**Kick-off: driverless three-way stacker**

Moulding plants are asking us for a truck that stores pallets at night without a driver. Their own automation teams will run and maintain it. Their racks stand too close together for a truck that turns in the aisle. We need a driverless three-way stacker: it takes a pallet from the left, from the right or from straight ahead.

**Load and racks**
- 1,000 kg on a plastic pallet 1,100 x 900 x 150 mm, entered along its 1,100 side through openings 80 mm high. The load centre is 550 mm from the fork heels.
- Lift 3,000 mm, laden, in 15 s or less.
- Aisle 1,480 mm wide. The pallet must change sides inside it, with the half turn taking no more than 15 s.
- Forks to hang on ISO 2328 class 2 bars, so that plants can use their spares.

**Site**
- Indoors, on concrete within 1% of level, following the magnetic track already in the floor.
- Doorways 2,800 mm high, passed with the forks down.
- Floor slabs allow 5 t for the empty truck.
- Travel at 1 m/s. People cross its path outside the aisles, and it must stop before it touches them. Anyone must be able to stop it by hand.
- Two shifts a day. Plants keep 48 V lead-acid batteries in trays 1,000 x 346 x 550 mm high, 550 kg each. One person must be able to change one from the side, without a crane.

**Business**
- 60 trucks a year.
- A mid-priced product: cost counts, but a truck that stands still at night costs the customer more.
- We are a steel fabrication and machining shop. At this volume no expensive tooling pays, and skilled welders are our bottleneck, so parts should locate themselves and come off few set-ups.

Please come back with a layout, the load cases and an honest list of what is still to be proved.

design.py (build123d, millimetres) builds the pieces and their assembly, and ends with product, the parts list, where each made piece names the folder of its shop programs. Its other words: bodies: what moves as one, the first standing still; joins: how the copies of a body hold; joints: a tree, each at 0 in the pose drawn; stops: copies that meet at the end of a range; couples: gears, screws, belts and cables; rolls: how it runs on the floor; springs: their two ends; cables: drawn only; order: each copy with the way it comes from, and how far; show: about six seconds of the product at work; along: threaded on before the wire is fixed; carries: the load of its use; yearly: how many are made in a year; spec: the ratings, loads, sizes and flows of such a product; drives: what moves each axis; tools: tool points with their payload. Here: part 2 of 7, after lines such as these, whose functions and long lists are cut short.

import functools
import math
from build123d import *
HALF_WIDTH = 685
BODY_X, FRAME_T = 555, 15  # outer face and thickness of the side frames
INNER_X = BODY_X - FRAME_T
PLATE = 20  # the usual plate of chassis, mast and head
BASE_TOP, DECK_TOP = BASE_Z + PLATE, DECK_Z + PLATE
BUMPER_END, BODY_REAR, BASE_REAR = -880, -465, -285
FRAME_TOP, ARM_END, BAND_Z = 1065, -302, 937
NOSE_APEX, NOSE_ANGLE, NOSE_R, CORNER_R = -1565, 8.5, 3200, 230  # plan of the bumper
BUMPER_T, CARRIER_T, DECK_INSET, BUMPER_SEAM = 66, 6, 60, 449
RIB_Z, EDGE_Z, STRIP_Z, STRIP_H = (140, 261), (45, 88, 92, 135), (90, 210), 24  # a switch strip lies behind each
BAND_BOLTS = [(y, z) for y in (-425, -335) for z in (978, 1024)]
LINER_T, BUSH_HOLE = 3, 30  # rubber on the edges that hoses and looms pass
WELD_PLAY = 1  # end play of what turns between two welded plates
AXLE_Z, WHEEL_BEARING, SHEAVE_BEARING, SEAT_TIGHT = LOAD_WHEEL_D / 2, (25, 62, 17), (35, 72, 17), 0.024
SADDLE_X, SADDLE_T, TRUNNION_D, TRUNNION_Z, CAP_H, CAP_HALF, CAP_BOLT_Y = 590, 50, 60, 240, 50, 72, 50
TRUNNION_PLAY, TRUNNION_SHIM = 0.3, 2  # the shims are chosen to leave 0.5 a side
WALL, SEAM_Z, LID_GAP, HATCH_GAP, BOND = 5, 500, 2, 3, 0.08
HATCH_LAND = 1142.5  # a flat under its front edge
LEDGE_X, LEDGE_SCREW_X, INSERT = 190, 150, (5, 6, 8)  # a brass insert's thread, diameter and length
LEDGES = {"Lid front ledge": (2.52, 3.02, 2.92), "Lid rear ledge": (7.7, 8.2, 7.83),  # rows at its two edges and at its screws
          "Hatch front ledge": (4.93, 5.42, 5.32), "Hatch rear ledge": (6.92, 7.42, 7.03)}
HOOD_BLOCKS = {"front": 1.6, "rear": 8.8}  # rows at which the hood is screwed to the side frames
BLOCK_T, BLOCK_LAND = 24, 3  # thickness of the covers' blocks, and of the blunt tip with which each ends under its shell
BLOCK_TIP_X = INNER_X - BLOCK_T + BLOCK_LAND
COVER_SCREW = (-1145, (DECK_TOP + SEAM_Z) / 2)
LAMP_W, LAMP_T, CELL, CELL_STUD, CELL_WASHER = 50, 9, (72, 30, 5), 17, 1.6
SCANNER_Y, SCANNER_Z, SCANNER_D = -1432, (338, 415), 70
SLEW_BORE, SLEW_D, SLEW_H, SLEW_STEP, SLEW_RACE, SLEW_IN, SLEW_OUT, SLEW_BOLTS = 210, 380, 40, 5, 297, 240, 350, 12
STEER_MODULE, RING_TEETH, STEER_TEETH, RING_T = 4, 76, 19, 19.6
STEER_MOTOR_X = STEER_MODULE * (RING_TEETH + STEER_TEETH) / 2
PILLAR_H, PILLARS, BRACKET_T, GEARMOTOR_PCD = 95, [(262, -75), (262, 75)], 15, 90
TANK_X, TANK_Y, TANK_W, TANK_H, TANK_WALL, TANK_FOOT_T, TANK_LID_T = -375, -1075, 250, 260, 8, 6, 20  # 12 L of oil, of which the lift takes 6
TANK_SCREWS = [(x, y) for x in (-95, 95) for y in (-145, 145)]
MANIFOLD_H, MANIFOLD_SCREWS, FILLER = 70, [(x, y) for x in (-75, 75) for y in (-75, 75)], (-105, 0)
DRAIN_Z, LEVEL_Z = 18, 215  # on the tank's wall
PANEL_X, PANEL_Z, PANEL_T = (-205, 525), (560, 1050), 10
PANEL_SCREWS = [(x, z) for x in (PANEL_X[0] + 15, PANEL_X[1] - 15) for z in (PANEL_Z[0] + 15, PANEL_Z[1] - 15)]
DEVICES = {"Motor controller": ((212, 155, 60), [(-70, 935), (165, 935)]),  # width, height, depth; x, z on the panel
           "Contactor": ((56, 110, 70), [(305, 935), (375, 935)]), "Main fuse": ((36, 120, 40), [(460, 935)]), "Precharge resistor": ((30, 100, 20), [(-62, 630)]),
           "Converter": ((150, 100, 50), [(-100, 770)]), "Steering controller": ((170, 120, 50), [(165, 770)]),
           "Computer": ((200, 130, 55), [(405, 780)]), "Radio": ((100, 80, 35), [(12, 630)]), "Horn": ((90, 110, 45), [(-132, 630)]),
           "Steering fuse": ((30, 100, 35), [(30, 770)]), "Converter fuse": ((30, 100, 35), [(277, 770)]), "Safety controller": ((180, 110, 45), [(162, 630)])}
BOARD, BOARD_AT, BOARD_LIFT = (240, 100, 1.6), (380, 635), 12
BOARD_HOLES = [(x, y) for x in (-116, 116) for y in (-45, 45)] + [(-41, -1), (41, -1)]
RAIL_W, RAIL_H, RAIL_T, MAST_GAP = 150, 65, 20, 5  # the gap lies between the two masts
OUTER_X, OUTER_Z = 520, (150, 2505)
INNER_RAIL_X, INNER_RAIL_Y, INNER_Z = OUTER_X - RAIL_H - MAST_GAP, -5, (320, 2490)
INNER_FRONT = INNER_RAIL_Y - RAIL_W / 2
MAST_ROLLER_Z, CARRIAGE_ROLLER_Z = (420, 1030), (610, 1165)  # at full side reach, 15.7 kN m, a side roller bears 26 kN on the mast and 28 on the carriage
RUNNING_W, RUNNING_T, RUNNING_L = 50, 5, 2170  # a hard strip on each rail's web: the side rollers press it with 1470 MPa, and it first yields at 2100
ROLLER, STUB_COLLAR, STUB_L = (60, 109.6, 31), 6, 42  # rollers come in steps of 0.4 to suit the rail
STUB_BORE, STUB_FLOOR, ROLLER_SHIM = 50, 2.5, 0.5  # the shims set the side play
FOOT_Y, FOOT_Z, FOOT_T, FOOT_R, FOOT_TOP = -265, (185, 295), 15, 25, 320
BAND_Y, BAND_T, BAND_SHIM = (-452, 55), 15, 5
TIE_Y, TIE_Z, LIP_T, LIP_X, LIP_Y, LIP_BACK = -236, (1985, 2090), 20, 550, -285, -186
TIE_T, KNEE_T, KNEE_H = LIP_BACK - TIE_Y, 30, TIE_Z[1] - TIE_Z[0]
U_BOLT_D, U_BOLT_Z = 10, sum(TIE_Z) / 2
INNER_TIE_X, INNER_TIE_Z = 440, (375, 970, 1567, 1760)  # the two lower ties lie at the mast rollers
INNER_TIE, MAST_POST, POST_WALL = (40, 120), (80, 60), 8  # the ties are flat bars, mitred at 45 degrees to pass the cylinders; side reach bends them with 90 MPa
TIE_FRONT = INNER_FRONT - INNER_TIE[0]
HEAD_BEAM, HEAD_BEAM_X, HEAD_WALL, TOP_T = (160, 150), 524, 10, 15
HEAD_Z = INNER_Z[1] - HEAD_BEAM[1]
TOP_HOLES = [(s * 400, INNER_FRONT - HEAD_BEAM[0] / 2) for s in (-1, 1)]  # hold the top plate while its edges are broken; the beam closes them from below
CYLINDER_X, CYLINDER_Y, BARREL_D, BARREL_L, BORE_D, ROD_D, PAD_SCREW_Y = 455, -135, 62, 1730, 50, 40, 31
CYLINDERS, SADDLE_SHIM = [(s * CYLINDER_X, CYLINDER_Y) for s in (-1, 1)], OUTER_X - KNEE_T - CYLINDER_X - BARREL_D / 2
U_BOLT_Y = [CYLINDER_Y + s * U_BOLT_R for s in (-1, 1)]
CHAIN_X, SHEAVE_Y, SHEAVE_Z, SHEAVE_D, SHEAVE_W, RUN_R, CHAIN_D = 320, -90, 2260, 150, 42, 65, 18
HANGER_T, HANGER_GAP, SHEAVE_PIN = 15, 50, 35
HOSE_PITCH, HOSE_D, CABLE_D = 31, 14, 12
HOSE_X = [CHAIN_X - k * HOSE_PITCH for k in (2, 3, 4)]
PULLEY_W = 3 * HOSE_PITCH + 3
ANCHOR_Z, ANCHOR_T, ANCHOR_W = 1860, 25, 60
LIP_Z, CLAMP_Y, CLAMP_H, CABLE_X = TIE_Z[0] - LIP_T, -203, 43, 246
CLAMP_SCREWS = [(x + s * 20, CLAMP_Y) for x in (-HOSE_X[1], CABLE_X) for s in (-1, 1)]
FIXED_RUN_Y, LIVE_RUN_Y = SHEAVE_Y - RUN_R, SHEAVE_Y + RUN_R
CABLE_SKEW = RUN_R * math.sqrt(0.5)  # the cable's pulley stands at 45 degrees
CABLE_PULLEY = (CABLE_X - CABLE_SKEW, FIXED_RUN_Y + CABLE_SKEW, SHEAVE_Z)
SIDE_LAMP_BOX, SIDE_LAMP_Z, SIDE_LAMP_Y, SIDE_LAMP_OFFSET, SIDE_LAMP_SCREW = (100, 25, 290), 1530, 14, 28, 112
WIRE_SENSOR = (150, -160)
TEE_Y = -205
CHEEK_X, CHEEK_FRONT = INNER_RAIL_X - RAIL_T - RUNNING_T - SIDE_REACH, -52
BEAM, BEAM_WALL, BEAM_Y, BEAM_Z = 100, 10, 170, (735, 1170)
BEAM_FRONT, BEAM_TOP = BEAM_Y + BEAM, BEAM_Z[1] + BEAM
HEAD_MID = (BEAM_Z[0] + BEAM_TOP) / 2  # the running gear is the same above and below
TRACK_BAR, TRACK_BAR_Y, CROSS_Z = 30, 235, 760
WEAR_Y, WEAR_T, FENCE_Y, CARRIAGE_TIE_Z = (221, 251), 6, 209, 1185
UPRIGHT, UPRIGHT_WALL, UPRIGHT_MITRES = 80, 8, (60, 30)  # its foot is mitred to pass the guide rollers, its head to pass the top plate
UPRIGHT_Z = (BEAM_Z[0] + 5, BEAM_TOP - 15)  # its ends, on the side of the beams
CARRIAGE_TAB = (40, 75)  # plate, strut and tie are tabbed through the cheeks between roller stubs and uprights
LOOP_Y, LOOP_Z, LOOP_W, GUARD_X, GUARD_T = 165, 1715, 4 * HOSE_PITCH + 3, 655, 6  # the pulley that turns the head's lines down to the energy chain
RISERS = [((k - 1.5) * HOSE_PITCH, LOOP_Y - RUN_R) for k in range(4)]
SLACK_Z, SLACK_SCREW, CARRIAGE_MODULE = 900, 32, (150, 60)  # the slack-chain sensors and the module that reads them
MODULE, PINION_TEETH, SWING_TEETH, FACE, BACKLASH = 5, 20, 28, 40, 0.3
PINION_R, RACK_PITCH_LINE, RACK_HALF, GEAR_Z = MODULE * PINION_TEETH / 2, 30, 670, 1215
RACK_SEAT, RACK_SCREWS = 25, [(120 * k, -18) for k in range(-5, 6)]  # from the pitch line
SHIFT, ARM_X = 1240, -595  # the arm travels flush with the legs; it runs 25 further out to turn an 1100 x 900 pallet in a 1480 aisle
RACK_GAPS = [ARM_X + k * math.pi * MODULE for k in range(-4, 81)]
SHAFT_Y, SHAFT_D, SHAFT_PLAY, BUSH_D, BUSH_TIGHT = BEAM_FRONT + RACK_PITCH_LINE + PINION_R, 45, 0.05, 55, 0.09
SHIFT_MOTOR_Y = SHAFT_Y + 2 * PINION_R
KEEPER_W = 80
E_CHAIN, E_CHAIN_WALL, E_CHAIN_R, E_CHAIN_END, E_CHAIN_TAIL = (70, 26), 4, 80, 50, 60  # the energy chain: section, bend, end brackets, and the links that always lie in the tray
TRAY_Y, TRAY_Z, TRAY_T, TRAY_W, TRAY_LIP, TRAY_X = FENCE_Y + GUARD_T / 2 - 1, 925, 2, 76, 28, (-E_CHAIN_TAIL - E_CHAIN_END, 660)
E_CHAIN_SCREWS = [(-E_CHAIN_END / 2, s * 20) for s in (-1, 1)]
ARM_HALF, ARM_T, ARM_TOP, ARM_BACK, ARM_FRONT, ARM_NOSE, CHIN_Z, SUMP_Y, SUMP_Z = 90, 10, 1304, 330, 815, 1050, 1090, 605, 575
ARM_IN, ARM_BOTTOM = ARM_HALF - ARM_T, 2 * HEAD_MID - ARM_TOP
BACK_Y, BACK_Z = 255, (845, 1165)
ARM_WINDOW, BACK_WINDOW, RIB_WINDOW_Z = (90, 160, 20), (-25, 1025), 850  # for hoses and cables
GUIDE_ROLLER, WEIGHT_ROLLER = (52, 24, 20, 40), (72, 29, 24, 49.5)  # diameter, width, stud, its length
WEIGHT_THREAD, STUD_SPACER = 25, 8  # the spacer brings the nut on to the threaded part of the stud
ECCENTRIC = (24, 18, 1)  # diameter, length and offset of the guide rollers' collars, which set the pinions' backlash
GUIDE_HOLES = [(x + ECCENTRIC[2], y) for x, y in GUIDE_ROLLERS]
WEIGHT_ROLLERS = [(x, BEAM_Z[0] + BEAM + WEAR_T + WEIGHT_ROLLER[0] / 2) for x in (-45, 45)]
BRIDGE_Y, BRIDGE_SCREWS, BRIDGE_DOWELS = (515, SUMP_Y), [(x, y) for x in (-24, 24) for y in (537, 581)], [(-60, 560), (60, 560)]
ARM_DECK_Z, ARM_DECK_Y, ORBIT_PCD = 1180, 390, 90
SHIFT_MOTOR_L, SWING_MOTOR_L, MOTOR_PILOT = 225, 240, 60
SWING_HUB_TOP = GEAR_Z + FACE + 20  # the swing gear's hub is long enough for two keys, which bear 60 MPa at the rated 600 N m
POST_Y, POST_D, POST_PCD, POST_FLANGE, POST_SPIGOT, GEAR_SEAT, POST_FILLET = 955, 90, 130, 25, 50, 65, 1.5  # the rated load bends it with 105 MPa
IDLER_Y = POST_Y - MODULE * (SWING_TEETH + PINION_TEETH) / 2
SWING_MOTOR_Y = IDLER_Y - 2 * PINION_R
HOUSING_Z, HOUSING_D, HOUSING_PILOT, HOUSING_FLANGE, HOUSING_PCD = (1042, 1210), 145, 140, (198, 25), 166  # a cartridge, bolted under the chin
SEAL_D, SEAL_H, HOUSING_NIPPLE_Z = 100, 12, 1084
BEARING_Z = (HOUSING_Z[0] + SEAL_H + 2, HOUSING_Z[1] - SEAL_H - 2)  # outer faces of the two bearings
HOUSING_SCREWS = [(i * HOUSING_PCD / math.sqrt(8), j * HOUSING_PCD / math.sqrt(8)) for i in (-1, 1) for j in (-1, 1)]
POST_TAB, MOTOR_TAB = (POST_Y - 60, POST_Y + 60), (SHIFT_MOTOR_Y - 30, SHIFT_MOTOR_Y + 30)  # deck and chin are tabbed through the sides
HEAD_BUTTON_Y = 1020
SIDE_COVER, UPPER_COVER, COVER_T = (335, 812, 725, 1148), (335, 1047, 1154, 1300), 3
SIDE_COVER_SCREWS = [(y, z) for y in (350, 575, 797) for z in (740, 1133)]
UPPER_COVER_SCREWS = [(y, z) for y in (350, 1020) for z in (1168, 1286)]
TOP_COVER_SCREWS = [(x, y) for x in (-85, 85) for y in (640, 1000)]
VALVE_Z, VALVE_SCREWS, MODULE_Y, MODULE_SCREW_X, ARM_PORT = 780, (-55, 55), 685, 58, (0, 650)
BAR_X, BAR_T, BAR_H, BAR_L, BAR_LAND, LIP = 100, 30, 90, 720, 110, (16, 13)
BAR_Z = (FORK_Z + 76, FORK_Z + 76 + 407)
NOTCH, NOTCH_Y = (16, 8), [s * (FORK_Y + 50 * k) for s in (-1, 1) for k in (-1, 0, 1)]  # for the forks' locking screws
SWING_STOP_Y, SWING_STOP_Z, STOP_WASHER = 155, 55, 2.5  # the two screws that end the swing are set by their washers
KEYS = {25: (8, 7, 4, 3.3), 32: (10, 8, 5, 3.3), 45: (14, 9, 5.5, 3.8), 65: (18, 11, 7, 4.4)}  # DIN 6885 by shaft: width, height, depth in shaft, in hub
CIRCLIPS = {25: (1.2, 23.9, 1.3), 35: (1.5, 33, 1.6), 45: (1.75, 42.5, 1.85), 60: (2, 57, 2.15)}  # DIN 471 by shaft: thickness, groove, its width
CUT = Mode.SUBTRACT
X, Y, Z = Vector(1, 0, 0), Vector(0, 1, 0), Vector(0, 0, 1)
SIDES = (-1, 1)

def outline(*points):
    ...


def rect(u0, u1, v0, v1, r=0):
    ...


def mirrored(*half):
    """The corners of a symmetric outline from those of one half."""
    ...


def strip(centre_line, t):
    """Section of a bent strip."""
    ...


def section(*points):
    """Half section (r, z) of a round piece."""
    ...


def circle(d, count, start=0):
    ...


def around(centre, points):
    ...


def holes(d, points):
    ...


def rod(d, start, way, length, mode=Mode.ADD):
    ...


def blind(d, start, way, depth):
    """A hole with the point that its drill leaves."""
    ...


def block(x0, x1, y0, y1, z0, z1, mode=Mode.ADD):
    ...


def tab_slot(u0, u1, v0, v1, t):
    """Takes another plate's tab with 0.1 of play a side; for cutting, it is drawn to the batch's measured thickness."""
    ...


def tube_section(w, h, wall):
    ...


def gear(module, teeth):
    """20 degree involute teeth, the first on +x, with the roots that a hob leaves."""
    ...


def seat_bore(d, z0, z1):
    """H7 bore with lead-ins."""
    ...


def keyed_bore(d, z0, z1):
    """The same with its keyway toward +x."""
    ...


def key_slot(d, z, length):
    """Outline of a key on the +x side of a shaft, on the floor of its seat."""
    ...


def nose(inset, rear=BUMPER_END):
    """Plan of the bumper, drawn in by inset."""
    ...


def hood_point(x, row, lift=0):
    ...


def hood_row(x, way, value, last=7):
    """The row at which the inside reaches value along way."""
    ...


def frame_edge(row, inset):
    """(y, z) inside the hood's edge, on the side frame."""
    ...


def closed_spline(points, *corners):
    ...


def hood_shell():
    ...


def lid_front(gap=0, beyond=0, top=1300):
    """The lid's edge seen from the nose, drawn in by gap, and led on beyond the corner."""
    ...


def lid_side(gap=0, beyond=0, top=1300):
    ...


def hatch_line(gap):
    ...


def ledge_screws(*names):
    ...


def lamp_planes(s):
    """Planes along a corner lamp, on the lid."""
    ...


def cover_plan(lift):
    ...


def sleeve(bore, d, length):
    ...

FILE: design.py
# ======== Bumper
def strip_room(z):  # for a switch strip
    extrude(Plane.XY.offset(z - STRIP_H / 2 - 1) * outline(*nose(BUMPER_T - 5, 0)), STRIP_H + 2, Z, mode=CUT)


def bumper_rib():
    with BuildPart() as rib:
        extrude(Plane.XY.offset(RIB_Z[0]) * outline(*nose(0)), RIB_Z[1] - RIB_Z[0], Z)
        for end, radius in ((-1, 55), (0, 20)):
            fillet([e for e in rib.edges().group_by(Axis.Z)[end] if e.center().Y < BUMPER_END - 1], radius)
        extrude(outline(*nose(BUMPER_T, 0)), DECK_TOP, Z, mode=CUT)
        strip_room(STRIP_Z[1])
    return rib.part


def make_bumper_middle():
    with BuildPart() as p:
        add(bumper_rib())
        block(1 - BUMPER_SEAM, BUMPER_SEAM - 1, NOSE_APEX, BUMPER_END, 0, DECK_TOP, Mode.INTERSECT)
    return p.part


def make_bumper_corner_right():
    with BuildPart() as p:
        add(bumper_rib())
        split(bisect_by=Plane.YZ.offset(BUMPER_SEAM + 1))
    return p.part


def make_bumper_corner_left():
    with BuildPart() as p:
        add(mirror(make_bumper_corner_right(), Plane.YZ, mode=Mode.PRIVATE))
    return p.part


def make_bumper_edge():
    with BuildPart() as p:
        for z0, z1 in (EDGE_Z[:2], EDGE_Z[2:]):
            lip = extrude(Plane.XY.offset(z0) * outline(*nose(0)), z1 - z0, Z, mode=Mode.PRIVATE)
            add(lip.fillet(14, [e for e in lip.edges() if e.center().Y < BUMPER_END - 1 and e.bounding_box().size.Z < 1]))
        extrude(Plane.XY.offset(EDGE_Z[1]) * outline(*nose(14)), EDGE_Z[2] - EDGE_Z[1], Z)
        extrude(outline(*nose(BUMPER_T, 0)), DECK_TOP, Z, mode=CUT)
        strip_room(STRIP_Z[0])
    return p.part


# ======== Covers
def make_hood():
    with BuildPart() as p:
        add(hood_shell())
        extrude(Plane.YZ * outline(*lid_side()), HALF_WIDTH, X, both=True, mode=CUT)
        extrude(Plane.XZ.offset(1200) * outline(*lid_front()), 300, -Y, mode=CUT)
    return p.part


def make_lid():
    with BuildPart() as p:
        add(hood_shell())
        extrude(Plane.YZ * outline(*lid_side(LID_GAP, 130)), HALF_WIDTH, X, both=True, mode=Mode.INTERSECT)
        extrude(Plane.XZ * outline(*lid_front(LID_GAP, 70)), -NOSE_APEX, -Y, mode=Mode.INTERSECT)
        extrude(Face(hatch_line(0)), 1400, Z, mode=CUT)
        for spot in ledge_screws("Lid front ledge", "Lid rear ledge"):
            rod(5.5, spot.offset(2).origin, -spot.z_dir, 10, CUT)
        for spot in lamp_planes(-1)[1::2] + lamp_planes(1)[1::2]:
            rod(8, spot.offset(2).origin, -spot.z_dir, 10, CUT)
    return p.part


def make_hatch():
    with BuildPart() as p:
        add(hood_shell())
        extrude(Face(hatch_line(HATCH_GAP)), 1400, Z, mode=Mode.INTERSECT)
        split(bisect_by=Plane.XY.offset(HATCH_LAND))
        for spot in ledge_screws("Hatch front ledge", "Hatch rear ledge"):
            rod(5.5, spot.offset(2).origin, -spot.z_dir, 10, CUT)
    return p.part


SCANNER_WINDOW = (-SCANNER_D / 2 - 3, SCANNER_D / 2 + 3, SCANNER_Z[0] - 4, SCANNER_Z[1] + 4, 8)


def make_nose_cover():
    with BuildPart() as p:
        extrude(cover_plan(WALL), SEAM_Z, Z)
        extrude(cover_plan(0), SEAM_Z, Z, mode=CUT)
        block(-BODY_X, BODY_X, NOSE_APEX, -1181, DECK_TOP + 2, SEAM_Z - 5, Mode.INTERSECT)
        extrude(Plane.XZ * rect(*SCANNER_WINDOW), -NOSE_APEX, -Y, mode=CUT)
    return p.part


def ledge(name):
    """A strip bonded under one panel's edge, to which the next is screwed."""
    first, last, _ = LEDGES[name]
    with BuildPart() as p:
        sections = []
        for x in (k * LEDGE_X / 3 for k in range(-3, 4)):
            top = [hood_point(x, first + (last - first) * k / 4, -BOND) for k in range(5)]
            sections.append(Face(closed_spline(top, hood_point(x, last, -15), hood_point(x, first, -15))))
        loft(sections)
        for spot in ledge_screws(name):
            rod(INSERT[1], spot.origin, -spot.z_dir, 30, CUT)
    return p.part


def make_lid_front_ledge():
    return ledge("Lid front ledge")


def make_lid_rear_ledge():
    return ledge("Lid rear ledge")


def make_hatch_front_ledge():
    return ledge("Hatch front ledge")


def make_hatch_rear_ledge():
    return ledge("Hatch rear ledge")


def hood_block(place, s):
    """Bonded into the hood; it lies against the side frame's inner face."""
    row = HOOD_BLOCKS[place]
    with BuildPart() as p:
        sections = []
        for x in (INNER_X - BLOCK_T * k / 4 for k in range(4, -1, -1)):
            top = [hood_point(s * x, row + k / 8, -BOND) for k in range(-2, 3)]
            sections.append(Face(closed_spline(top, *[Vector(s * x, *frame_edge(row + k / 6, 44)) for k in (1, -1)])))
        loft(sections)
        first, last = (hood_point(s * BLOCK_TIP_X, row + k / 4, -BOND) for k in SIDES)
        split(bisect_by=Plane(origin=first, z_dir=(last - first).cross(X)))
        rod(3.8, (s * INNER_X, *frame_edge(row, 28)), X * -s, BLOCK_T, CUT)
    return p.part


def make_hood_block_front_left():
    return hood_block("front", -1)


def make_hood_block_front_right():
    return hood_block("front", 1)


def make_hood_block_rear_left():
    return hood_block("rear", -1)


def make_hood_block_rear_right():
    return hood_block("rear", 1)


def make_cover_block():
    with BuildPart() as p:
        extrude(Plane.XY.offset(-10) * cover_plan(-BOND), 20, Z)
        tip = hood_point(BLOCK_TIP_X, hood_row(BLOCK_TIP_X, Z, SEAM_Z), -BOND)
        block(INNER_X - BLOCK_T, INNER_X, tip.Y, COVER_SCREW[0] + 15, -10, 10, Mode.INTERSECT)
        rod(3.8, (INNER_X, COVER_SCREW[0], 0), -X, BLOCK_T, CUT)
    return p.part


def lamp_bezel(s):
    planes = lamp_planes(s)
    with BuildPart() as p:
        loft([Plane(origin=at.origin, x_dir=at.y_dir, z_dir=at.x_dir) * outline((-LAMP_W / 2, BOND), (LAMP_W / 2, BOND), (LAMP_W / 2, LAMP_T, 4), (-LAMP_W / 2, LAMP_T, 4)) for at in planes])
        for at in planes[1::2]:
            extrude(at.offset(LAMP_T - CELL[2]) * rect(-CELL[0] / 2 - 0.4, CELL[0] / 2 + 0.4, -CELL[1] / 2 - 0.4, CELL[1] / 2 + 0.4, 4), 10, at.z_dir, mode=CUT)
            rod(8, at.offset(-3).origin, at.z_dir, 12, CUT)
    return p.part


def make_lamp_bezel_left():
    return lamp_bezel(-1)


def make_lamp_bezel_right():
    return lamp_bezel(1)


# ======== Steering, tank and control panel
def make_ring_gear():
    with BuildPart() as p:
        extrude(gear(STEER_MODULE, RING_TEETH), RING_T, Z)
        Hole(SLEW_BORE / 2)
        holes(13.5, circle(SLEW_IN, SLEW_BOLTS))
    return p.part


def pinion(module, teeth, face, bore, hub, length):
    with BuildPart() as p:
        extrude(gear(module, teeth), face, Z)
        revolve(section((0, face), (hub / 2, face), (hub / 2, length - 1), (hub / 2 - 1, length), (0, length)), Axis.Z)
        keyed_bore(bore, 0, length)
        rod(8, (0, 0, length - 10), X, hub / 2, CUT)
    return p.part


STEER_PINION = (STEER_MODULE, STEER_TEETH, PLATE, 25, 50, 42)


def make_steering_pinion():
    return pinion(*STEER_PINION)


def make_steering_bracket():
    with BuildPart() as p:
        extrude(outline((132, -60, 10), (240, -97, 10), (284, -97, 10), (284, 97, 10), (240, 97, 10), (132, 60, 10)), BRACKET_T, Z)
        holes(50.5, [(STEER_MOTOR_X, 0)])
        holes(9, around((STEER_MOTOR_X, 0), circle(GEARMOTOR_PCD, 4, 45)))
        holes(17.5, PILLARS)  # their play sets the backlash
    return p.part


def make_steering_pillar():
    with BuildPart() as p:
        Cylinder(19.5, PILLAR_H, align=(Align.CENTER, Align.CENTER, Align.MIN))
        chamfer(p.edges().filter_by(GeomType.CIRCLE), 1)
        Hole(17.5 / 2)
    return p.part


def make_tank_foot():
    with BuildPart() as p:
        extrude(rect(-135, 135, -160, 160, 10), TANK_FOOT_T, Z)
        holes(11, TANK_SCREWS)
    return p.part


def make_tank_wall():
    with BuildPart() as p:
        extrude(tube_section(TANK_W, TANK_W, TANK_WALL), TANK_H, Z)
        for d, z in ((16, DRAIN_Z), (20, LEVEL_Z)):
            rod(d, (0, -TANK_W / 2, z), Y, TANK_WALL, CUT)
    return p.part


def make_tank_lid():
    with BuildPart() as p:
        extrude(rect(-135, 135, -135, 135, 10), TANK_LID_T, Z)
        Hole(65)
        with Locations(*[(x, y, TANK_LID_T) for x, y in MANIFOLD_SCREWS]):
            Hole(4, 15)  # blind, so that no oil passes the manifold's seal
        holes(20, [FILLER])
    return p.part


def device_screws(name):
    (w, h, _), _ = DEVICES[name]
    return [(x, y) for x in ((-w / 2 + 10, w / 2 - 10) if w > 160 else (0,)) for y in (-h / 2 + 8, h / 2 - 8)]


def make_control_panel():
    with BuildPart() as p:
        extrude(rect(*PANEL_X, *PANEL_Z, 8), PANEL_T, Z)
        holes(9, PANEL_SCREWS)
        holes(5, [hole for name, (_, places) in DEVICES.items() for at in places for hole in around(at, device_screws(name))])
        holes(3, around(BOARD_AT, BOARD_HOLES))
    return p.part


def make_safety_board():
    with BuildPart() as p:
        extrude(rect(-BOARD[0] / 2, BOARD[0] / 2, -BOARD[1] / 2, BOARD[1] / 2), BOARD[2], Z)
        holes(3.2, BOARD_HOLES)
    return p.part


# ======== Mast
def rail_section():
    """Channel with its back on x = 0, open toward +x."""
    w, inner = RAIL_W / 2, RAIL_W / 2 - RAIL_T
    return outline((0, -w), (RAIL_H, -w), (RAIL_H, -inner), (RAIL_T, -inner), (RAIL_T, inner), (RAIL_H, inner), (RAIL_H, w), (0, w))


def make_outer_rail():
    with BuildPart() as p:
        extrude(rail_section(), OUTER_Z[1] - OUTER_Z[0], Z)
        rod(25, (0, 0, TRUNNION_Z - OUTER_Z[0]), X, RAIL_T, CUT)
    return p.part


def inner_rail(s):
    with BuildPart() as p:
        extrude(rail_section(), INNER_Z[1] - INNER_Z[0], Z)
        for z in MAST_ROLLER_Z:
            rod(25, (0, s * INNER_RAIL_Y, z - INNER_Z[0]), X, RAIL_T, CUT)
    return p.part


def make_inner_rail_left():
    return inner_rail(-1)


def make_inner_rail_right():
    return inner_rail(1)


def make_running_strip():
    with BuildPart() as p:
        extrude(rect(-RUNNING_W / 2, RUNNING_W / 2, 0, RUNNING_L), RUNNING_T, Z)
    return p.part


SPIGOT = [(0, -RAIL_T), (11.9, -RAIL_T), (12.4, 0.5 - RAIL_T), (12.4, 0)]  # welded and ground flush with the rail's web, under the running strip


def make_roller_stub():
    r, groove, (_, floor, width) = ROLLER[0] / 2, STUB_COLLAR + ROLLER[2], CIRCLIPS[ROLLER[0]]
    with BuildPart() as p:
        revolve(section(*SPIGOT, (r + 5, 0), (r + 5, STUB_COLLAR), (r, STUB_COLLAR), (r, groove), (floor / 2, groove), (floor / 2, groove + width),
                        (r, groove + width), (r, STUB_L - 0.6), (r - 0.6, STUB_L), (0, STUB_L)), Axis.Z)
        rod(STUB_BORE, (0, 0, STUB_FLOOR), Z, STUB_L, CUT)
    return p.part


def make_trunnion():
    r, collar, end = (TRUNNION_D - TRUNNION_PLAY) / 2, SADDLE_X - OUTER_X - TRUNNION_SHIM - 0.5, SADDLE_X + SADDLE_T - OUTER_X + 3
    with BuildPart() as p:
        revolve(section(*SPIGOT, (39, 0), (39, collar), (r, collar), (r, end - 2), (r - 2, end), (0, end)), Axis.Z)
    return p.part


FOOT_LINE = mirrored((FOOT_T / 2 - OUTER_X, -RAIL_W / 2), (FOOT_T / 2 - OUTER_X, FOOT_Y + FOOT_T / 2, FOOT_R + FOOT_T / 2))


def make_foot_beam():
    with BuildPart() as p:
        extrude(strip(FOOT_LINE, FOOT_T), FOOT_Z[1] - FOOT_Z[0], Z)
    return p.part


def make_foot_plate():
    root, neck, edge = OUTER_X - RAIL_H + 8, INNER_FRONT - MAST_GAP, TIE_FRONT - 6
    mitre = INNER_TIE_X - INNER_FRONT + 8
    ear = [(root, -RAIL_W / 2), (root, neck, 9), (mitre + neck, neck, 12), (mitre + edge, edge, 40)]  # from an outer rail round the inner mast
    with BuildPart() as p:
        extrude(outline(*mirrored((OUTER_X, FOOT_Y, FOOT_R + FOOT_T), (OUTER_X, -RAIL_W / 2), *ear)), FOOT_TOP - FOOT_Z[1], Z)
        holes(17.5, CYLINDERS)
        holes(8, [(s * 28, TEE_Y) for s in SIDES])
        holes(5, around(WIRE_SENSOR, [(s * 40, 0) for s in SIDES]))
    return p.part


def make_band_strap():
    with BuildPart() as p:
        extrude(rect(*BAND_Y, BAND_Z, FRAME_TOP, 4), BAND_T, Z)
        holes(20, BAND_BOLTS)  # 3 of play each way, to set the mast plumb
    return p.part


def make_band_shim():  # one behind each strap, ground down to the gap, and one under its bolts' heads
    with BuildPart() as p:
        extrude(rect(BAND_Y[0], ARM_END - 8, BAND_Z + BAND_T + 8, FRAME_TOP - BAND_T - 8, 4), BAND_SHIM, Z)
        holes(15.5, BAND_BOLTS)
    return p.part


def make_band_tie():
    with BuildPart() as p:
        extrude(rect(-OUTER_X, OUTER_X, BAND_Z, FRAME_TOP), TIE_T, Z)
    return p.part


def make_band_doubler():  # flush with the side frame; with strap and knee it makes a bar 65 thick from the rail to the tie
    with BuildPart() as p:
        extrude(rect(ARM_END + 8, BAND_Y[1], BAND_Z, FRAME_TOP, 4), BODY_X - OUTER_X - BAND_T, Z)
    return p.part


def make_band_gusset():  # leads the mast's side thrust from the tie to the strap's bolts beside the rear wall
    with BuildPart() as p:
        depth = TIE_Y - BAND_Y[0] - 4
        extrude(outline((0, 0), (depth, 0), (depth, 20), (20, depth), (0, depth)), BAND_T, Z)
    return p.part


def make_tie_strap():
    with BuildPart() as p:
        extrude(rect(TIE_Y, RAIL_W / 2, *TIE_Z), LIP_X - OUTER_X, Z)
        holes(11, [(y, U_BOLT_Z) for y in U_BOLT_Y])
    return p.part


def make_top_tie():
    with BuildPart() as p:
        extrude(rect(-OUTER_X, OUTER_X, *TIE_Z), TIE_T, Z)
    return p.part


def make_tie_knee():  # doubles a strap between rail and tie, which lies 186 ahead of the side rollers
    with BuildPart() as p:
        extrude(rect(LIP_BACK, -RAIL_W / 2, 0, KNEE_H), KNEE_T, Z)
        holes(11, [(y, KNEE_H / 2) for y in U_BOLT_Y])
    return p.part


def make_tie_lip():
    with BuildPart() as p:
        extrude(outline(*mirrored((LIP_X, LIP_Y, 30), (LIP_X, -RAIL_W / 2), (OUTER_X - KNEE_T, -RAIL_W / 2), (OUTER_X - KNEE_T, LIP_BACK, 50))), LIP_T, Z)
        holes(8, CLAMP_SCREWS)
    return p.part


def make_barrel_saddle():
    with BuildPart() as p:
        extrude(rect(CYLINDER_Y - 48, CYLINDER_Y + 48, U_BOLT_Z - 20, U_BOLT_Z + 20, 4), SADDLE_SHIM, Z)
        holes(11, [(y, U_BOLT_Z) for y in U_BOLT_Y])
    return p.part


def make_anchor_bracket():
    with BuildPart() as p:
        front, toe = LIP_BACK - 30, FIXED_RUN_Y + 25
        extrude(outline((front, LIP_Z), (front, ANCHOR_Z - ANCHOR_T, 20), (toe, ANCHOR_Z - ANCHOR_T), (toe, ANCHOR_Z), (LIP_BACK, ANCHOR_Z, 8), (LIP_BACK, LIP_Z)), ANCHOR_W, Z)
        rod(17, (FIXED_RUN_Y, ANCHOR_Z, ANCHOR_W / 2), -Y, ANCHOR_T, CUT)
    return p.part


def make_lamp_box():
    w, h, length = SIDE_LAMP_BOX
    with BuildPart() as p:
        extrude(Plane.XY.offset(-length / 2) * tube_section(h, w, COVER_T), length, Z)
        for z, d in ((-SIDE_LAMP_SCREW, 3), (0, 8), (SIDE_LAMP_SCREW, 3)):
            rod(d, (h / 2, SIDE_LAMP_OFFSET, z), -X, 5, CUT)
    return p.part


def make_inner_tie():
    with BuildPart() as p:
        depth, height = INNER_TIE
        extrude(outline(*mirrored((INNER_TIE_X - depth, -depth / 2), (INNER_TIE_X, depth / 2))), height / 2, Z, both=True)
    return p.part


def make_mast_post():
    with BuildPart() as p:
        extrude(tube_section(*MAST_POST, POST_WALL), HEAD_Z - INNER_TIE_Z[1], Z)
    return p.part


def make_head_beam():
    with BuildPart() as p:
        extrude(Plane.YZ * tube_section(*HEAD_BEAM, HEAD_WALL), HEAD_BEAM_X, X, both=True)
        y = CYLINDER_Y - INNER_FRONT + HEAD_BEAM[0] / 2
        for s in SIDES:
            for aside, d in ((-PAD_SCREW_Y, 10), (0, 25), (PAD_SCREW_Y, 10)):  # for the pad's screws and the head of the rod's
                rod(d, (s * CYLINDER_X, y + aside, 0), -Z, HEAD_BEAM[1], CUT)
    return p.part


def make_head_cheek():
    with BuildPart() as p:
        extrude(outline((INNER_FRONT - HEAD_BEAM[0], HEAD_Z, 6), (INNER_FRONT, HEAD_Z, 6), (INNER_FRONT, INNER_Z[1]), (INNER_FRONT - HEAD_BEAM[0], INNER_Z[1])), HEAD_WALL, Z)
    return p.part


def make_top_plate():
    with BuildPart() as p:
        rear, pad, room = RAIL_W / 2 + 25, INNER_RAIL_X - RAIL_H, 2 * MAST_GAP
        extrude(outline(*mirrored((LIP_X, LIP_Y, 30), (LIP_X, rear, 30), (pad, rear, 8), (pad, INNER_FRONT + 10, 20))), TOP_T, Z)
        for s in SIDES:  # the outer rails stand through it when the mast is down
            extrude(rect(*sorted((s * INNER_RAIL_X, s * (OUTER_X + room))), INNER_FRONT, RAIL_W / 2 + room, 4), TOP_T, Z, mode=CUT)
        holes(5.5, TOP_HOLES)
    return p.part


def make_rod_pad():
    with BuildPart() as p:
        extrude(rect(-25, 25, -45, 45, 20), PLATE, Z)
        Hole(17.5 / 2)
        holes(11, [(0, s * PAD_SCREW_Y) for s in SIDES])
    return p.part


def make_sheave_hanger():
    with BuildPart() as p:
        extrude(outline((-175, HEAD_Z), (SHEAVE_Y - 36, SHEAVE_Z - 38, 30), (CHEEK_FRONT - 6, SHEAVE_Z - 38, 30), (CHEEK_FRONT - 6, HEAD_Z - 20), (INNER_FRONT - 15, HEAD_Z)), HANGER_T, Z)
        holes(SHEAVE_PIN, [(SHEAVE_Y, SHEAVE_Z)])
    return p.part


def make_pulley_hanger():
    with BuildPart() as p:
        extrude(outline((-25, HEAD_Z - SHEAVE_Z), (-25, -28, 12), (25, -28, 12), (25, HEAD_Z - SHEAVE_Z)), 12, Z)
        Hole(12.5)
    return p.part


def make_sheave():
    r, w, root = SHEAVE_D / 2, SHEAVE_W / 2, RUN_R - CHAIN_D / 2
    seat, shoulder = (SHEAVE_BEARING[1] - SEAT_TIGHT) / 2, w - SHEAVE_BEARING[2]  # N7 seats of two 6207
    half = [(32, shoulder), (seat, shoulder), (seat, w - 1), (seat + 1, w), (r - 1, w), (r, w - 1), (r, w - 5), (root, w - 5)]
    with BuildPart() as p:
        revolve(section(*[(x, -z) for x, z in half], *half[::-1]), Axis.Z)
    return p.part


def make_sheave_spacer():
    return sleeve(SHEAVE_PIN, 44, (HANGER_GAP - SHEAVE_W - WELD_PLAY) / 2)


def make_sheave_sleeve():
    return sleeve(SHEAVE_PIN, 44, SHEAVE_W - 2 * SHEAVE_BEARING[2])


def headed_pin(d, grip, play, seat=0, loose=0):
    """Head under z = 0, a press seat next to it, circlip groove at z = grip. The last loose mm are 0.2 thinner, for a second plate that welding has drawn out of line."""
    r, (_, groove, width) = (d - play) / 2, CIRCLIPS[d]
    end = r - 0.1 if loose else r
    shank = [(d / 2 + 0.02, 0), (d / 2 + 0.02, seat - 1), (r, seat)] if seat else [(r, 0)]
    shank += [(r, grip - loose - 1), (end, grip - loose)] if loose else []
    with BuildPart() as p:
        revolve(section((0, -6), (d / 2 + 4, -6), (d / 2 + 5, -5), (d / 2 + 5, 0), *shank, (end, grip), (groove / 2, grip), (groove / 2, grip + width), (end, grip + width),
                        (end, grip + width + 3), (end - 1, grip + width + 4), (0, grip + width + 4)), Axis.Z)
    return p.part


HANGER_HALF, POST_HALF = HANGER_GAP / 2 + HANGER_T, LOOP_W / 2 + WELD_PLAY + HANGER_T  # outer faces of the plates that carry the pins
SHEAVE_GRIP, LOOP_GRIP = 2 * HANGER_HALF + WELD_PLAY, 2 * POST_HALF + WELD_PLAY
PULLEY_GRIP = CHAIN_X + HANGER_HALF - HOSE_X[1] + PULLEY_W / 2 + 1.5 * WELD_PLAY
CABLE_PULLEY_W = 26
CABLE_GRIP = CABLE_PULLEY_W + 13


def make_sheave_pin():
    return headed_pin(SHEAVE_PIN, SHEAVE_GRIP, 0.02, HANGER_T, HANGER_T + WELD_PLAY)


def make_pulley_pin():
    return headed_pin(SHEAVE_PIN, PULLEY_GRIP, 0.02, PULLEY_GRIP - SHEAVE_GRIP + HANGER_T, HANGER_T + WELD_PLAY)


def make_cable_pulley_pin():
    return headed_pin(25, CABLE_GRIP, 0.15, 12)


def make_loop_pin():
    return headed_pin(25, LOOP_GRIP, 0.15, HANGER_T)


def pulley(bore, z0, z1, grooves, d):
    r, root = SHEAVE_D / 2 - 1, RUN_R - d / 2 - 0.5
    with BuildPart() as p:
        revolve(section((bore / 2, z0), (r, z0), (r, z1), (bore / 2, z1)), Axis.Z)
        for z in grooves:
            revolve(section((r, z - d / 2 - 2), (r, z + d / 2 + 2), (root, z + d / 2 + 2), (root, z - d / 2 - 2)), Axis.Z, mode=CUT)
    return p.part


def make_hose_pulley():
    return pulley(SHEAVE_PIN + 0.2, -PULLEY_W / 2, CHAIN_X - HANGER_HALF - HOSE_X[1] - 0.5, [-HOSE_PITCH, 0, HOSE_PITCH], HOSE_D)


def make_cable_pulley():
    return pulley(25, -CABLE_PULLEY_W / 2, CABLE_PULLEY_W / 2, [0], CABLE_D)


def make_loop_pulley():
    return pulley(25, -LOOP_W / 2, LOOP_W / 2, [x for x, _ in RISERS], HOSE_D)


# ======== Carriage
def make_carriage_cheek():
    with BuildPart() as p:
        foot, top = CARRIAGE_ROLLER_Z[0] - 42, CARRIAGE_ROLLER_Z[1] + 55  # 15 under the rails' ends at full lift
        extrude(outline((CHEEK_FRONT, foot, 20), (110, foot, 20), (110, BEAM_Z[0] - 95, 20), (BEAM_Y, BEAM_Z[0]), (BEAM_Y, BEAM_TOP - 15), (110, BEAM_TOP - 15), (95, top), (CHEEK_FRONT, top, 10)), PLATE, Z)
        holes(25, [(INNER_RAIL_Y, z) for z in CARRIAGE_ROLLER_Z])
        for z in (CARRIAGE_ROLLER_Z[0] - PLATE / 2, CROSS_Z, CARRIAGE_TIE_Z):
            tab_slot(*CARRIAGE_TAB, z, z + PLATE, PLATE)
        holes(5, [(LIVE_RUN_Y, SLACK_Z + s * SLACK_SCREW) for s in SIDES])
    return p.part


CABLE_RUN = (CABLE_PULLEY[0] - CABLE_SKEW, CABLE_PULLEY[1] + CABLE_SKEW)
UNIONS, GLANDS = [(-x, LIVE_RUN_Y) for x in HOSE_X] + RISERS[:3], [(CABLE_RUN[0], LIVE_RUN_Y), RISERS[3]]  # each hose ends at the plate
CARRIAGE_MODULE_SCREWS = around(CARRIAGE_MODULE, [(s * MODULE_SCREW_X, 0) for s in SIDES])


def make_carriage_plate():
    with BuildPart() as p:
        extrude(rect(PLATE - CHEEK_X, CHEEK_X - PLATE, CHEEK_FRONT, 130), PLATE, Z)
        extrude(rect(-CHEEK_X, CHEEK_X, *CARRIAGE_TAB), PLATE, Z)
        holes(17, [(s * CHAIN_X, LIVE_RUN_Y) for s in SIDES])
        holes(20, UNIONS + GLANDS)
        holes(4, CARRIAGE_MODULE_SCREWS)
    return p.part


def make_carriage_tie():
    with BuildPart() as p:
        extrude(outline(*mirrored((CHEEK_X - PLATE, -8), (CHEEK_X - PLATE, BEAM_Y), (110, BEAM_Y), (110, 82, 20))), PLATE, Z)
        extrude(rect(-CHEEK_X, CHEEK_X, *CARRIAGE_TAB), PLATE, Z)
    return p.part


def make_carriage_strut():
    with BuildPart() as p:
        extrude(rect(PLATE - CHEEK_X, CHEEK_X - PLATE, -50, 85), PLATE, Z)
        extrude(rect(-CHEEK_X, CHEEK_X, *CARRIAGE_TAB), PLATE, Z)
    return p.part


def make_carriage_upright():  # outside each cheek: closes the two beams to a frame, and reaches down to the strut
    with BuildPart() as p:
        extrude(Pos(0, BEAM_Y - UPRIGHT / 2) * tube_section(UPRIGHT, UPRIGHT, UPRIGHT_WALL), BEAM_TOP, Z)
        for z, mitre, keep in zip(UPRIGHT_Z, UPRIGHT_MITRES, (Keep.TOP, Keep.BOTTOM)):
            split(bisect_by=Plane((0, BEAM_Y, z), z_dir=Z.rotate(Axis.X, mitre)), keep=keep)
    return p.part


def make_loop_post():
    with BuildPart() as p:
        foot, waist = CROSS_Z + PLATE, BEAM_Y - 15
        extrude(outline((90, foot), (130, foot), (130, BEAM_Z[1] - 25), (BEAM_Y, BEAM_Z[1] + 15), (BEAM_Y, BEAM_TOP - 15), (waist, BEAM_TOP), (waist, BEAM_TOP + 130),
                        (LOOP_Y + 35, LOOP_Z - 35), (LOOP_Y + 35, LOOP_Z + 35, 30), (LOOP_Y - 35, LOOP_Z + 35, 30), (90, BEAM_TOP + 130)), HANGER_T, Z)
        holes(25, [(LOOP_Y, LOOP_Z)])
    return p.part


def make_hose_guard():
    with BuildPart() as p:
        extrude(outline((95, 1075, 6), (135, 1075, 6), (135, 1205, 6), (BEAM_Y, 1205), (BEAM_Y, 1245), (95, 1245, 6)), GUARD_T, Z)
    return p.part


def make_shift_beam():
    with BuildPart() as p:
        extrude(Plane.YZ * tube_section(BEAM, BEAM, BEAM_WALL), HALF_WIDTH, X, both=True)
    return p.part


def make_track_bar():
    with BuildPart() as p:
        Box(2 * HALF_WIDTH, TRACK_BAR, TRACK_BAR)
    return p.part


def make_wear_strip():
    with BuildPart() as p:
        extrude(rect(-HALF_WIDTH, HALF_WIDTH, *WEAR_Y), WEAR_T, Z)
    return p.part


def make_hose_fence():  # carries the energy chain's tray above the weight rollers
    with BuildPart() as p:
        extrude(rect(TRAY_X[0], 400, BEAM_Z[0] + BEAM, TRAY_Z), GUARD_T, Z)
    return p.part


TRAY_LINE = [(s * (TRAY_W - TRAY_T) / 2, *rest) for s, *rest in ((-1, TRAY_LIP), (-1, TRAY_T / 2, 1.5 * TRAY_T), (1, TRAY_T / 2, 1.5 * TRAY_T), (1, TRAY_LIP))]


def make_chain_tray():
    with BuildPart() as p:
        extrude(strip(TRAY_LINE, TRAY_T), TRAY_X[1] - TRAY_X[0], Z)
        for x, y in E_CHAIN_SCREWS:
            rod(5.5, (y, 0, x + E_CHAIN_END), Y, TRAY_T, CUT)
    return p.part


def make_rack():
    pitch, slope = math.pi * MODULE, math.tan(math.radians(20))
    gap = lambda depth: pitch / 4 + BACKLASH / 4 - depth * slope
    with BuildPart() as p:
        block(-RACK_HALF, RACK_HALF, -RACK_PITCH_LINE, MODULE, 0, FACE)
        with BuildSketch():
            with Locations(*[(x, 0) for x in RACK_GAPS]):
                Polygon((-gap(1.25 * MODULE), -1.25 * MODULE), (gap(1.25 * MODULE), -1.25 * MODULE), (gap(-MODULE), MODULE), (-gap(-MODULE), MODULE), align=None)
        extrude(amount=FACE, mode=CUT)
        holes(11, RACK_SCREWS)
    return p.part


def make_rack_seat():
    with BuildPart() as p:
        block(-RACK_HALF, RACK_HALF, -RACK_PITCH_LINE, RACK_SEAT - RACK_PITCH_LINE, -PLATE, 0)
        holes(10, RACK_SCREWS)
    return p.part


def make_shift_stop():
    with BuildPart() as p:
        extrude(rect(0, HALF_WIDTH - SHIFT / 2 - KEEPER_W / 2, 0, 50), PLATE, Z)
    return p.part


# ======== Arm
def make_arm_side():
    with BuildPart() as p:
        extrude(outline((ARM_BACK, ARM_BOTTOM), (SUMP_Y, ARM_BOTTOM), (SUMP_Y, SUMP_Z), (ARM_FRONT, SUMP_Z), (ARM_FRONT, CHIN_Z, 8), (ARM_NOSE, CHIN_Z), (ARM_NOSE, ARM_TOP),
                        (ARM_BACK, ARM_TOP), (ARM_BACK, BACK_Z[1], 8), (BACK_Y, BACK_Z[1]), (BACK_Y, BACK_Z[0]), (ARM_BACK, BACK_Z[0], 8)), ARM_T, Z)
        for y0, y1 in ((385, 535), (640, 785)):  # service windows
            extrude(rect(y0, y1, 770, 1120, 40), ARM_T, Z, mode=CUT)
        for (y0, y1), z in ((MOTOR_TAB, ARM_DECK_Z), (POST_TAB, ARM_DECK_Z), (POST_TAB, CHIN_Z)):
            extrude(rect(y0 - 0.1, y1 + 0.1, z - 0.1, z + PLATE + 0.1), ARM_T, Z, mode=CUT)
        for y in (SHIFT_MOTOR_Y, SWING_MOTOR_Y):
            extrude(rect(y - 30, y + 30, 1240, 1280, 15), ARM_T, Z, mode=CUT)
        holes(5, SIDE_COVER_SCREWS + UPPER_COVER_SCREWS)
        for y in sorted({y for _, y in TOP_COVER_SCREWS}):
            rod(4, (y, ARM_TOP, ARM_T / 2), -Y, 12, CUT)
    return p.part


def arm_window(z=0, inset=0):
    w, h, r = ARM_WINDOW
    return rect(inset - w / 2, w / 2 - inset, z + inset - h / 2, z + h / 2 - inset, r - inset)


def make_arm_back():
    with BuildPart() as p:
        extrude(rect(-ARM_IN, ARM_IN, *BACK_Z), PLATE, Z)
        extrude(Pos(*BACK_WINDOW) * arm_window(), PLATE, Z, mode=CUT)
        holes(WEIGHT_ROLLER[2], WEIGHT_ROLLERS)
    return p.part


def make_arm_keeper():  # it keeps the arm from lifting, and meets the stops
    with BuildPart() as p:
        extrude(rect(-KEEPER_W / 2, KEEPER_W / 2, 205, BACK_Y), PLATE, Z)
    return p.part


def make_chain_carrier():  # takes the energy chain's moving end
    with BuildPart() as p:
        extrude(rect(-E_CHAIN_END, 0, -E_CHAIN[0] / 2, BACK_Y - TRAY_Y), ARM_T, Z)
        holes(5, E_CHAIN_SCREWS)
    return p.part


def make_stud_spacer():
    return sleeve(WEIGHT_ROLLER[2] + 0.3, 44, STUD_SPACER)

def make_arm_bridge():
    with BuildPart() as p:
        extrude(rect(-ARM_IN, ARM_IN, *BRIDGE_Y), PLATE, Z)
        holes(16, BRIDGE_SCREWS)
        holes(20, BRIDGE_DOWELS)
    return p.part


def tabbed(start, *tabs):
    """Outline of a plate that lies between the arm's sides as far as its nose, with tabs through them."""
    edge = [corner for y0, y1 in tabs for corner in ((ARM_IN, y0), (ARM_HALF, y0), (ARM_HALF, y1), (ARM_IN, y1))]
    return outline(*mirrored((ARM_IN, start), *edge, (ARM_IN, ARM_NOSE - ARM_T)))


def make_arm_deck():  # it holds all the centres of the swing's gears
    with BuildPart() as p:
        extrude(tabbed(ARM_DECK_Y, MOTOR_TAB, POST_TAB), PLATE, Z)
        holes(HOUSING_PILOT, [(0, POST_Y)])
        holes(MOTOR_PILOT, [(0, SHIFT_MOTOR_Y), (0, SWING_MOTOR_Y)])
        holes(13.5, [at for y in (SHIFT_MOTOR_Y, SWING_MOTOR_Y) for at in around((0, y), circle(ORBIT_PCD, 4, 45))])
        holes(25, [(0, IDLER_Y)])
        holes(BUSH_HOLE, [ARM_PORT])
        holes(2 * (PINION_R + MODULE) + 4, [(0, SHAFT_Y)])  # the lower pinion passes here
    return p.part


def make_arm_chin():
    with BuildPart() as p:
        extrude(tabbed(ARM_FRONT - ARM_T, POST_TAB), PLATE, Z)
        holes(HOUSING_D + 0.4, [(0, POST_Y)])
        holes(12, around((0, POST_Y), HOUSING_SCREWS))
    return p.part


def make_arm_front():
    with BuildPart() as p:
        extrude(rect(-ARM_IN, ARM_IN, SUMP_Z + ARM_T, CHIN_Z), ARM_T, Z)
        holes(9, [(x, VALVE_Z) for x in VALVE_SCREWS])
    return p.part


def make_arm_nose():
    with BuildPart() as p:
        extrude(rect(-ARM_IN, ARM_IN, CHIN_Z, ARM_TOP), ARM_T, Z)
    return p.part


def make_sump_floor():
    with BuildPart() as p:
        extrude(rect(-ARM_IN, ARM_IN, SUMP_Y, ARM_FRONT), ARM_T, Z)
        holes(4, [(s * MODULE_SCREW_X, MODULE_Y) for s in SIDES])
    return p.part


def make_arm_rib():  # with the deck rib it takes the load's twist to both bridges
    with BuildPart() as p:
        extrude(rect(-ARM_IN, ARM_IN, SUMP_Z + ARM_T, ARM_DECK_Z), PLATE, Z)
        extrude(arm_window(RIB_WINDOW_Z), PLATE, Z, mode=CUT)
    return p.part


def make_deck_rib():
    with BuildPart() as p:
        extrude(rect(-ARM_IN, ARM_IN, ARM_DECK_Z + PLATE, ARM_TOP), PLATE, Z)
    return p.part


def make_roller_plate():
    with BuildPart() as p:
        extrude(rect(-ARM_HALF, ARM_HALF, 162, BRIDGE_Y[1], 6), PLATE, Z)
        holes(ECCENTRIC[0], GUIDE_HOLES)
        holes(BUSH_D, [(0, SHAFT_Y)])
        holes(17.5, BRIDGE_SCREWS)
        holes(20, BRIDGE_DOWELS)
    return p.part


def bush(length, flange):
    """Bronze bush. Pressed into its H7 bore, it closes to the shaft's nominal size."""
    r, seat = (SHAFT_D + BUSH_TIGHT) / 2, (BUSH_D + BUSH_TIGHT) / 2
    with BuildPart() as p:
        collar = [(r + 0.5, -flange), (seat + 7, -flange), (seat + 7, 0), (seat, 0)] if flange else [(r + 0.5, 0), (seat, 0)]
        revolve(section((r, 0.5 - flange), *collar, (seat, length - 1), (seat - 0.5, length), (r + 0.5, length), (r, length - 0.5)), Axis.Z)
    return p.part


def make_shaft_bush():
    return bush(PLATE, 4)


def make_idler_bush():
    return bush(FACE, 0)


SHAFT_L, SHAFT_KEY_Z, SHAFT_KEY_L = ARM_TOP - ARM_BOTTOM + 2 * PLATE, GEAR_Z + 43 - HEAD_MID, 70


def grease_way(d, end, way, to):
    """M6 for a nipple in a pin's end, and a cross hole so far along it."""
    rod(6, end, way, 10, CUT)
    blind(5, end, way, to + 3)
    rod(3, Vector(end) + way * to, X, d, CUT)


def make_shift_shaft():
    with BuildPart() as p:
        Cylinder((SHAFT_D - SHAFT_PLAY) / 2, SHAFT_L)
        for s in SIDES:
            extrude(key_slot(SHAFT_D, s * SHAFT_KEY_Z, SHAFT_KEY_L), 10, X, mode=CUT)
            grease_way(SHAFT_D, (0, 0, s * SHAFT_L / 2), Z * -s, 13)
    return p.part


SHIFT_PINION = (MODULE, PINION_TEETH, FACE, SHAFT_D, 72, ARM_TOP - 4.2 - GEAR_Z)
MOTOR_PINION = (MODULE, PINION_TEETH, FACE, 32, 60, 64)


def make_shift_pinion():
    return pinion(*SHIFT_PINION)


def make_motor_pinion():
    return pinion(*MOTOR_PINION)


def make_idler_gear():
    with BuildPart() as p:
        extrude(gear(MODULE, PINION_TEETH), FACE, Z)
        seat_bore(BUSH_D, 0, FACE)
    return p.part


IDLER_SEAT = GEAR_Z - ARM_DECK_Z - PLATE
IDLER_L = IDLER_SEAT + FACE + 6.3


def make_idler_pin():
    r, groove, (_, floor, width) = (SHAFT_D - SHAFT_PLAY) / 2, IDLER_SEAT + FACE + 0.3, CIRCLIPS[SHAFT_D]
    with BuildPart() as p:
        revolve(section((0, -18), (11.5, -18), (12.48, -17), (12.48, 0), (32, 0), (32, IDLER_SEAT), (r, IDLER_SEAT), (r, groove), (floor / 2, groove), (floor / 2, groove + width),
                        (r, groove + width), (r, IDLER_L - 1), (r - 1, IDLER_L), (0, IDLER_L)), Axis.Z)
        grease_way(SHAFT_D, (0, 0, IDLER_L), -Z, 26)
    return p.part


def make_swing_gear():
    low, high, (width, _, _, depth) = BEARING_Z[1] - GEAR_Z, SWING_HUB_TOP - GEAR_Z, KEYS[GEAR_SEAT]
    with BuildPart() as p:
        extrude(gear(MODULE, SWING_TEETH), FACE, Z)
        rod(SEAL_D, (0, 0, low), Z, high - low)
        seat_bore(GEAR_SEAT, low, high)
        block(-GEAR_SEAT / 2 - depth, GEAR_SEAT / 2 + depth, -width / 2, width / 2, low, high, CUT)
    return p.part


def make_post_housing():
    (low, high), (flange, t) = HOUSING_Z, HOUSING_FLANGE
    seat, body, pilot = TAPER_OD / 2 - 0.03, HOUSING_D / 2, HOUSING_PILOT / 2 - 0.03
    outside = [(body - 1, low), (body, low + 1), (body, CHIN_Z - t), (flange / 2, CHIN_Z - t), (flange / 2, CHIN_Z), (body, CHIN_Z), (body, ARM_DECK_Z - 5), (pilot, ARM_DECK_Z - 2), (pilot, high - 1), (pilot - 1, high)]
    half = [(seat + 1, 0), (seat, 1), (seat, BEARING_Z[0] - low + TAPER_T), (TAPER_SHOULDER / 2, BEARING_Z[0] - low + TAPER_T)]
    with BuildPart() as p:
        revolve(section(*outside, *[(r, high - z) for r, z in half], *[(r, low + z) for r, z in half[::-1]]), Axis.Z)
        for x, y in HOUSING_SCREWS:
            rod(13.5, (x, y, CHIN_Z), -Z, t, CUT)
        rod(6, (0, flange / 2, HOUSING_NIPPLE_Z), -Y, 10, CUT)  # grease goes in between the bearings
        rod(5, (0, flange / 2, HOUSING_NIPPLE_Z), -Y, flange / 2, CUT)
    return p.part


POST_SEAT, POST_GEAR, POST_THREAD, POST_L = (z - BAR_Z[1] for z in (BEARING_Z[0], BEARING_Z[1] + 2, SWING_HUB_TOP - 2, SWING_HUB_TOP + 14))
POST_KEY_Z, POST_KEY_L, POST_KEYS = POST_GEAR + 35, 70, [Rot(0, 0, 0), Rot(0, 0, 180)]


def make_swing_post():
    spigot = POST_SPIGOT / 2 - 0.1
    with BuildPart() as p:
        revolve(section((10, -6), (spigot - 1, -6), (spigot, -5), (spigot, 0), (82, 0), (82, POST_FLANGE), (SEAL_D / 2, POST_FLANGE, POST_FILLET), (SEAL_D / 2, POST_SEAT),
                        (POST_D / 2 + 0.01, POST_SEAT, POST_FILLET),
                        (POST_D / 2 + 0.01, POST_GEAR - 5), (GEAR_SEAT / 2, POST_GEAR - 3), (GEAR_SEAT / 2, POST_THREAD - 3), (28.5, POST_THREAD - 3), (28.5, POST_THREAD + 1),
                        (30, POST_THREAD + 1), (30, POST_L - 2), (28, POST_L), (10, POST_L)), Axis.Z)  # M60 x 2 for a KMK12 nut
        holes(16, circle(POST_PCD, 8, 22.5))
        for turn, way in zip(POST_KEYS, (X, -X)):
            extrude(turn * key_slot(GEAR_SEAT, POST_KEY_Z, POST_KEY_L), 10, way, mode=CUT)
    return p.part


def make_arm_side_cover():
    with BuildPart() as p:
        extrude(rect(*SIDE_COVER, 6), COVER_T, Z)
        holes(5.5, SIDE_COVER_SCREWS)
    return p.part


def make_arm_upper_cover():
    with BuildPart() as p:
        extrude(rect(*UPPER_COVER, 6), COVER_T, Z)
        holes(5.5, UPPER_COVER_SCREWS)
    return p.part


def make_arm_top_cover():
    with BuildPart() as p:
        extrude(rect(-ARM_HALF - COVER_T, ARM_HALF + COVER_T, BRIDGE_Y[1] + 2, ARM_NOSE, 6), COVER_T, Z)
        holes(4.5, TOP_COVER_SCREWS)
        holes(22.3, [(0, HEAD_BUTTON_Y)])  # IEC 60947-5-1 panel hole
    return p.part


# ======== Fork carrier
def make_fork_bar():
    with BuildPart() as p:
        block(0, BAR_T, -BAR_L / 2, BAR_L / 2, -BAR_H, 0)
        for s in SIDES:  # ISO 2328 class 2 lip, 16 x 13, square instead of sloped
            extrude(rect(-BAR_T, BAR_T - LIP[0], *sorted((s * BAR_LAND, s * BAR_L)), 8), LIP[1], -Z, mode=CUT)
            rod(12, (0, s * SWING_STOP_Y, -SWING_STOP_Z), X, BAR_T, CUT)
        for y in NOTCH_Y:
            block(0, BAR_T, y - NOTCH[0] / 2, y + NOTCH[0] / 2, -NOTCH[1], 0, CUT)
    return p.part
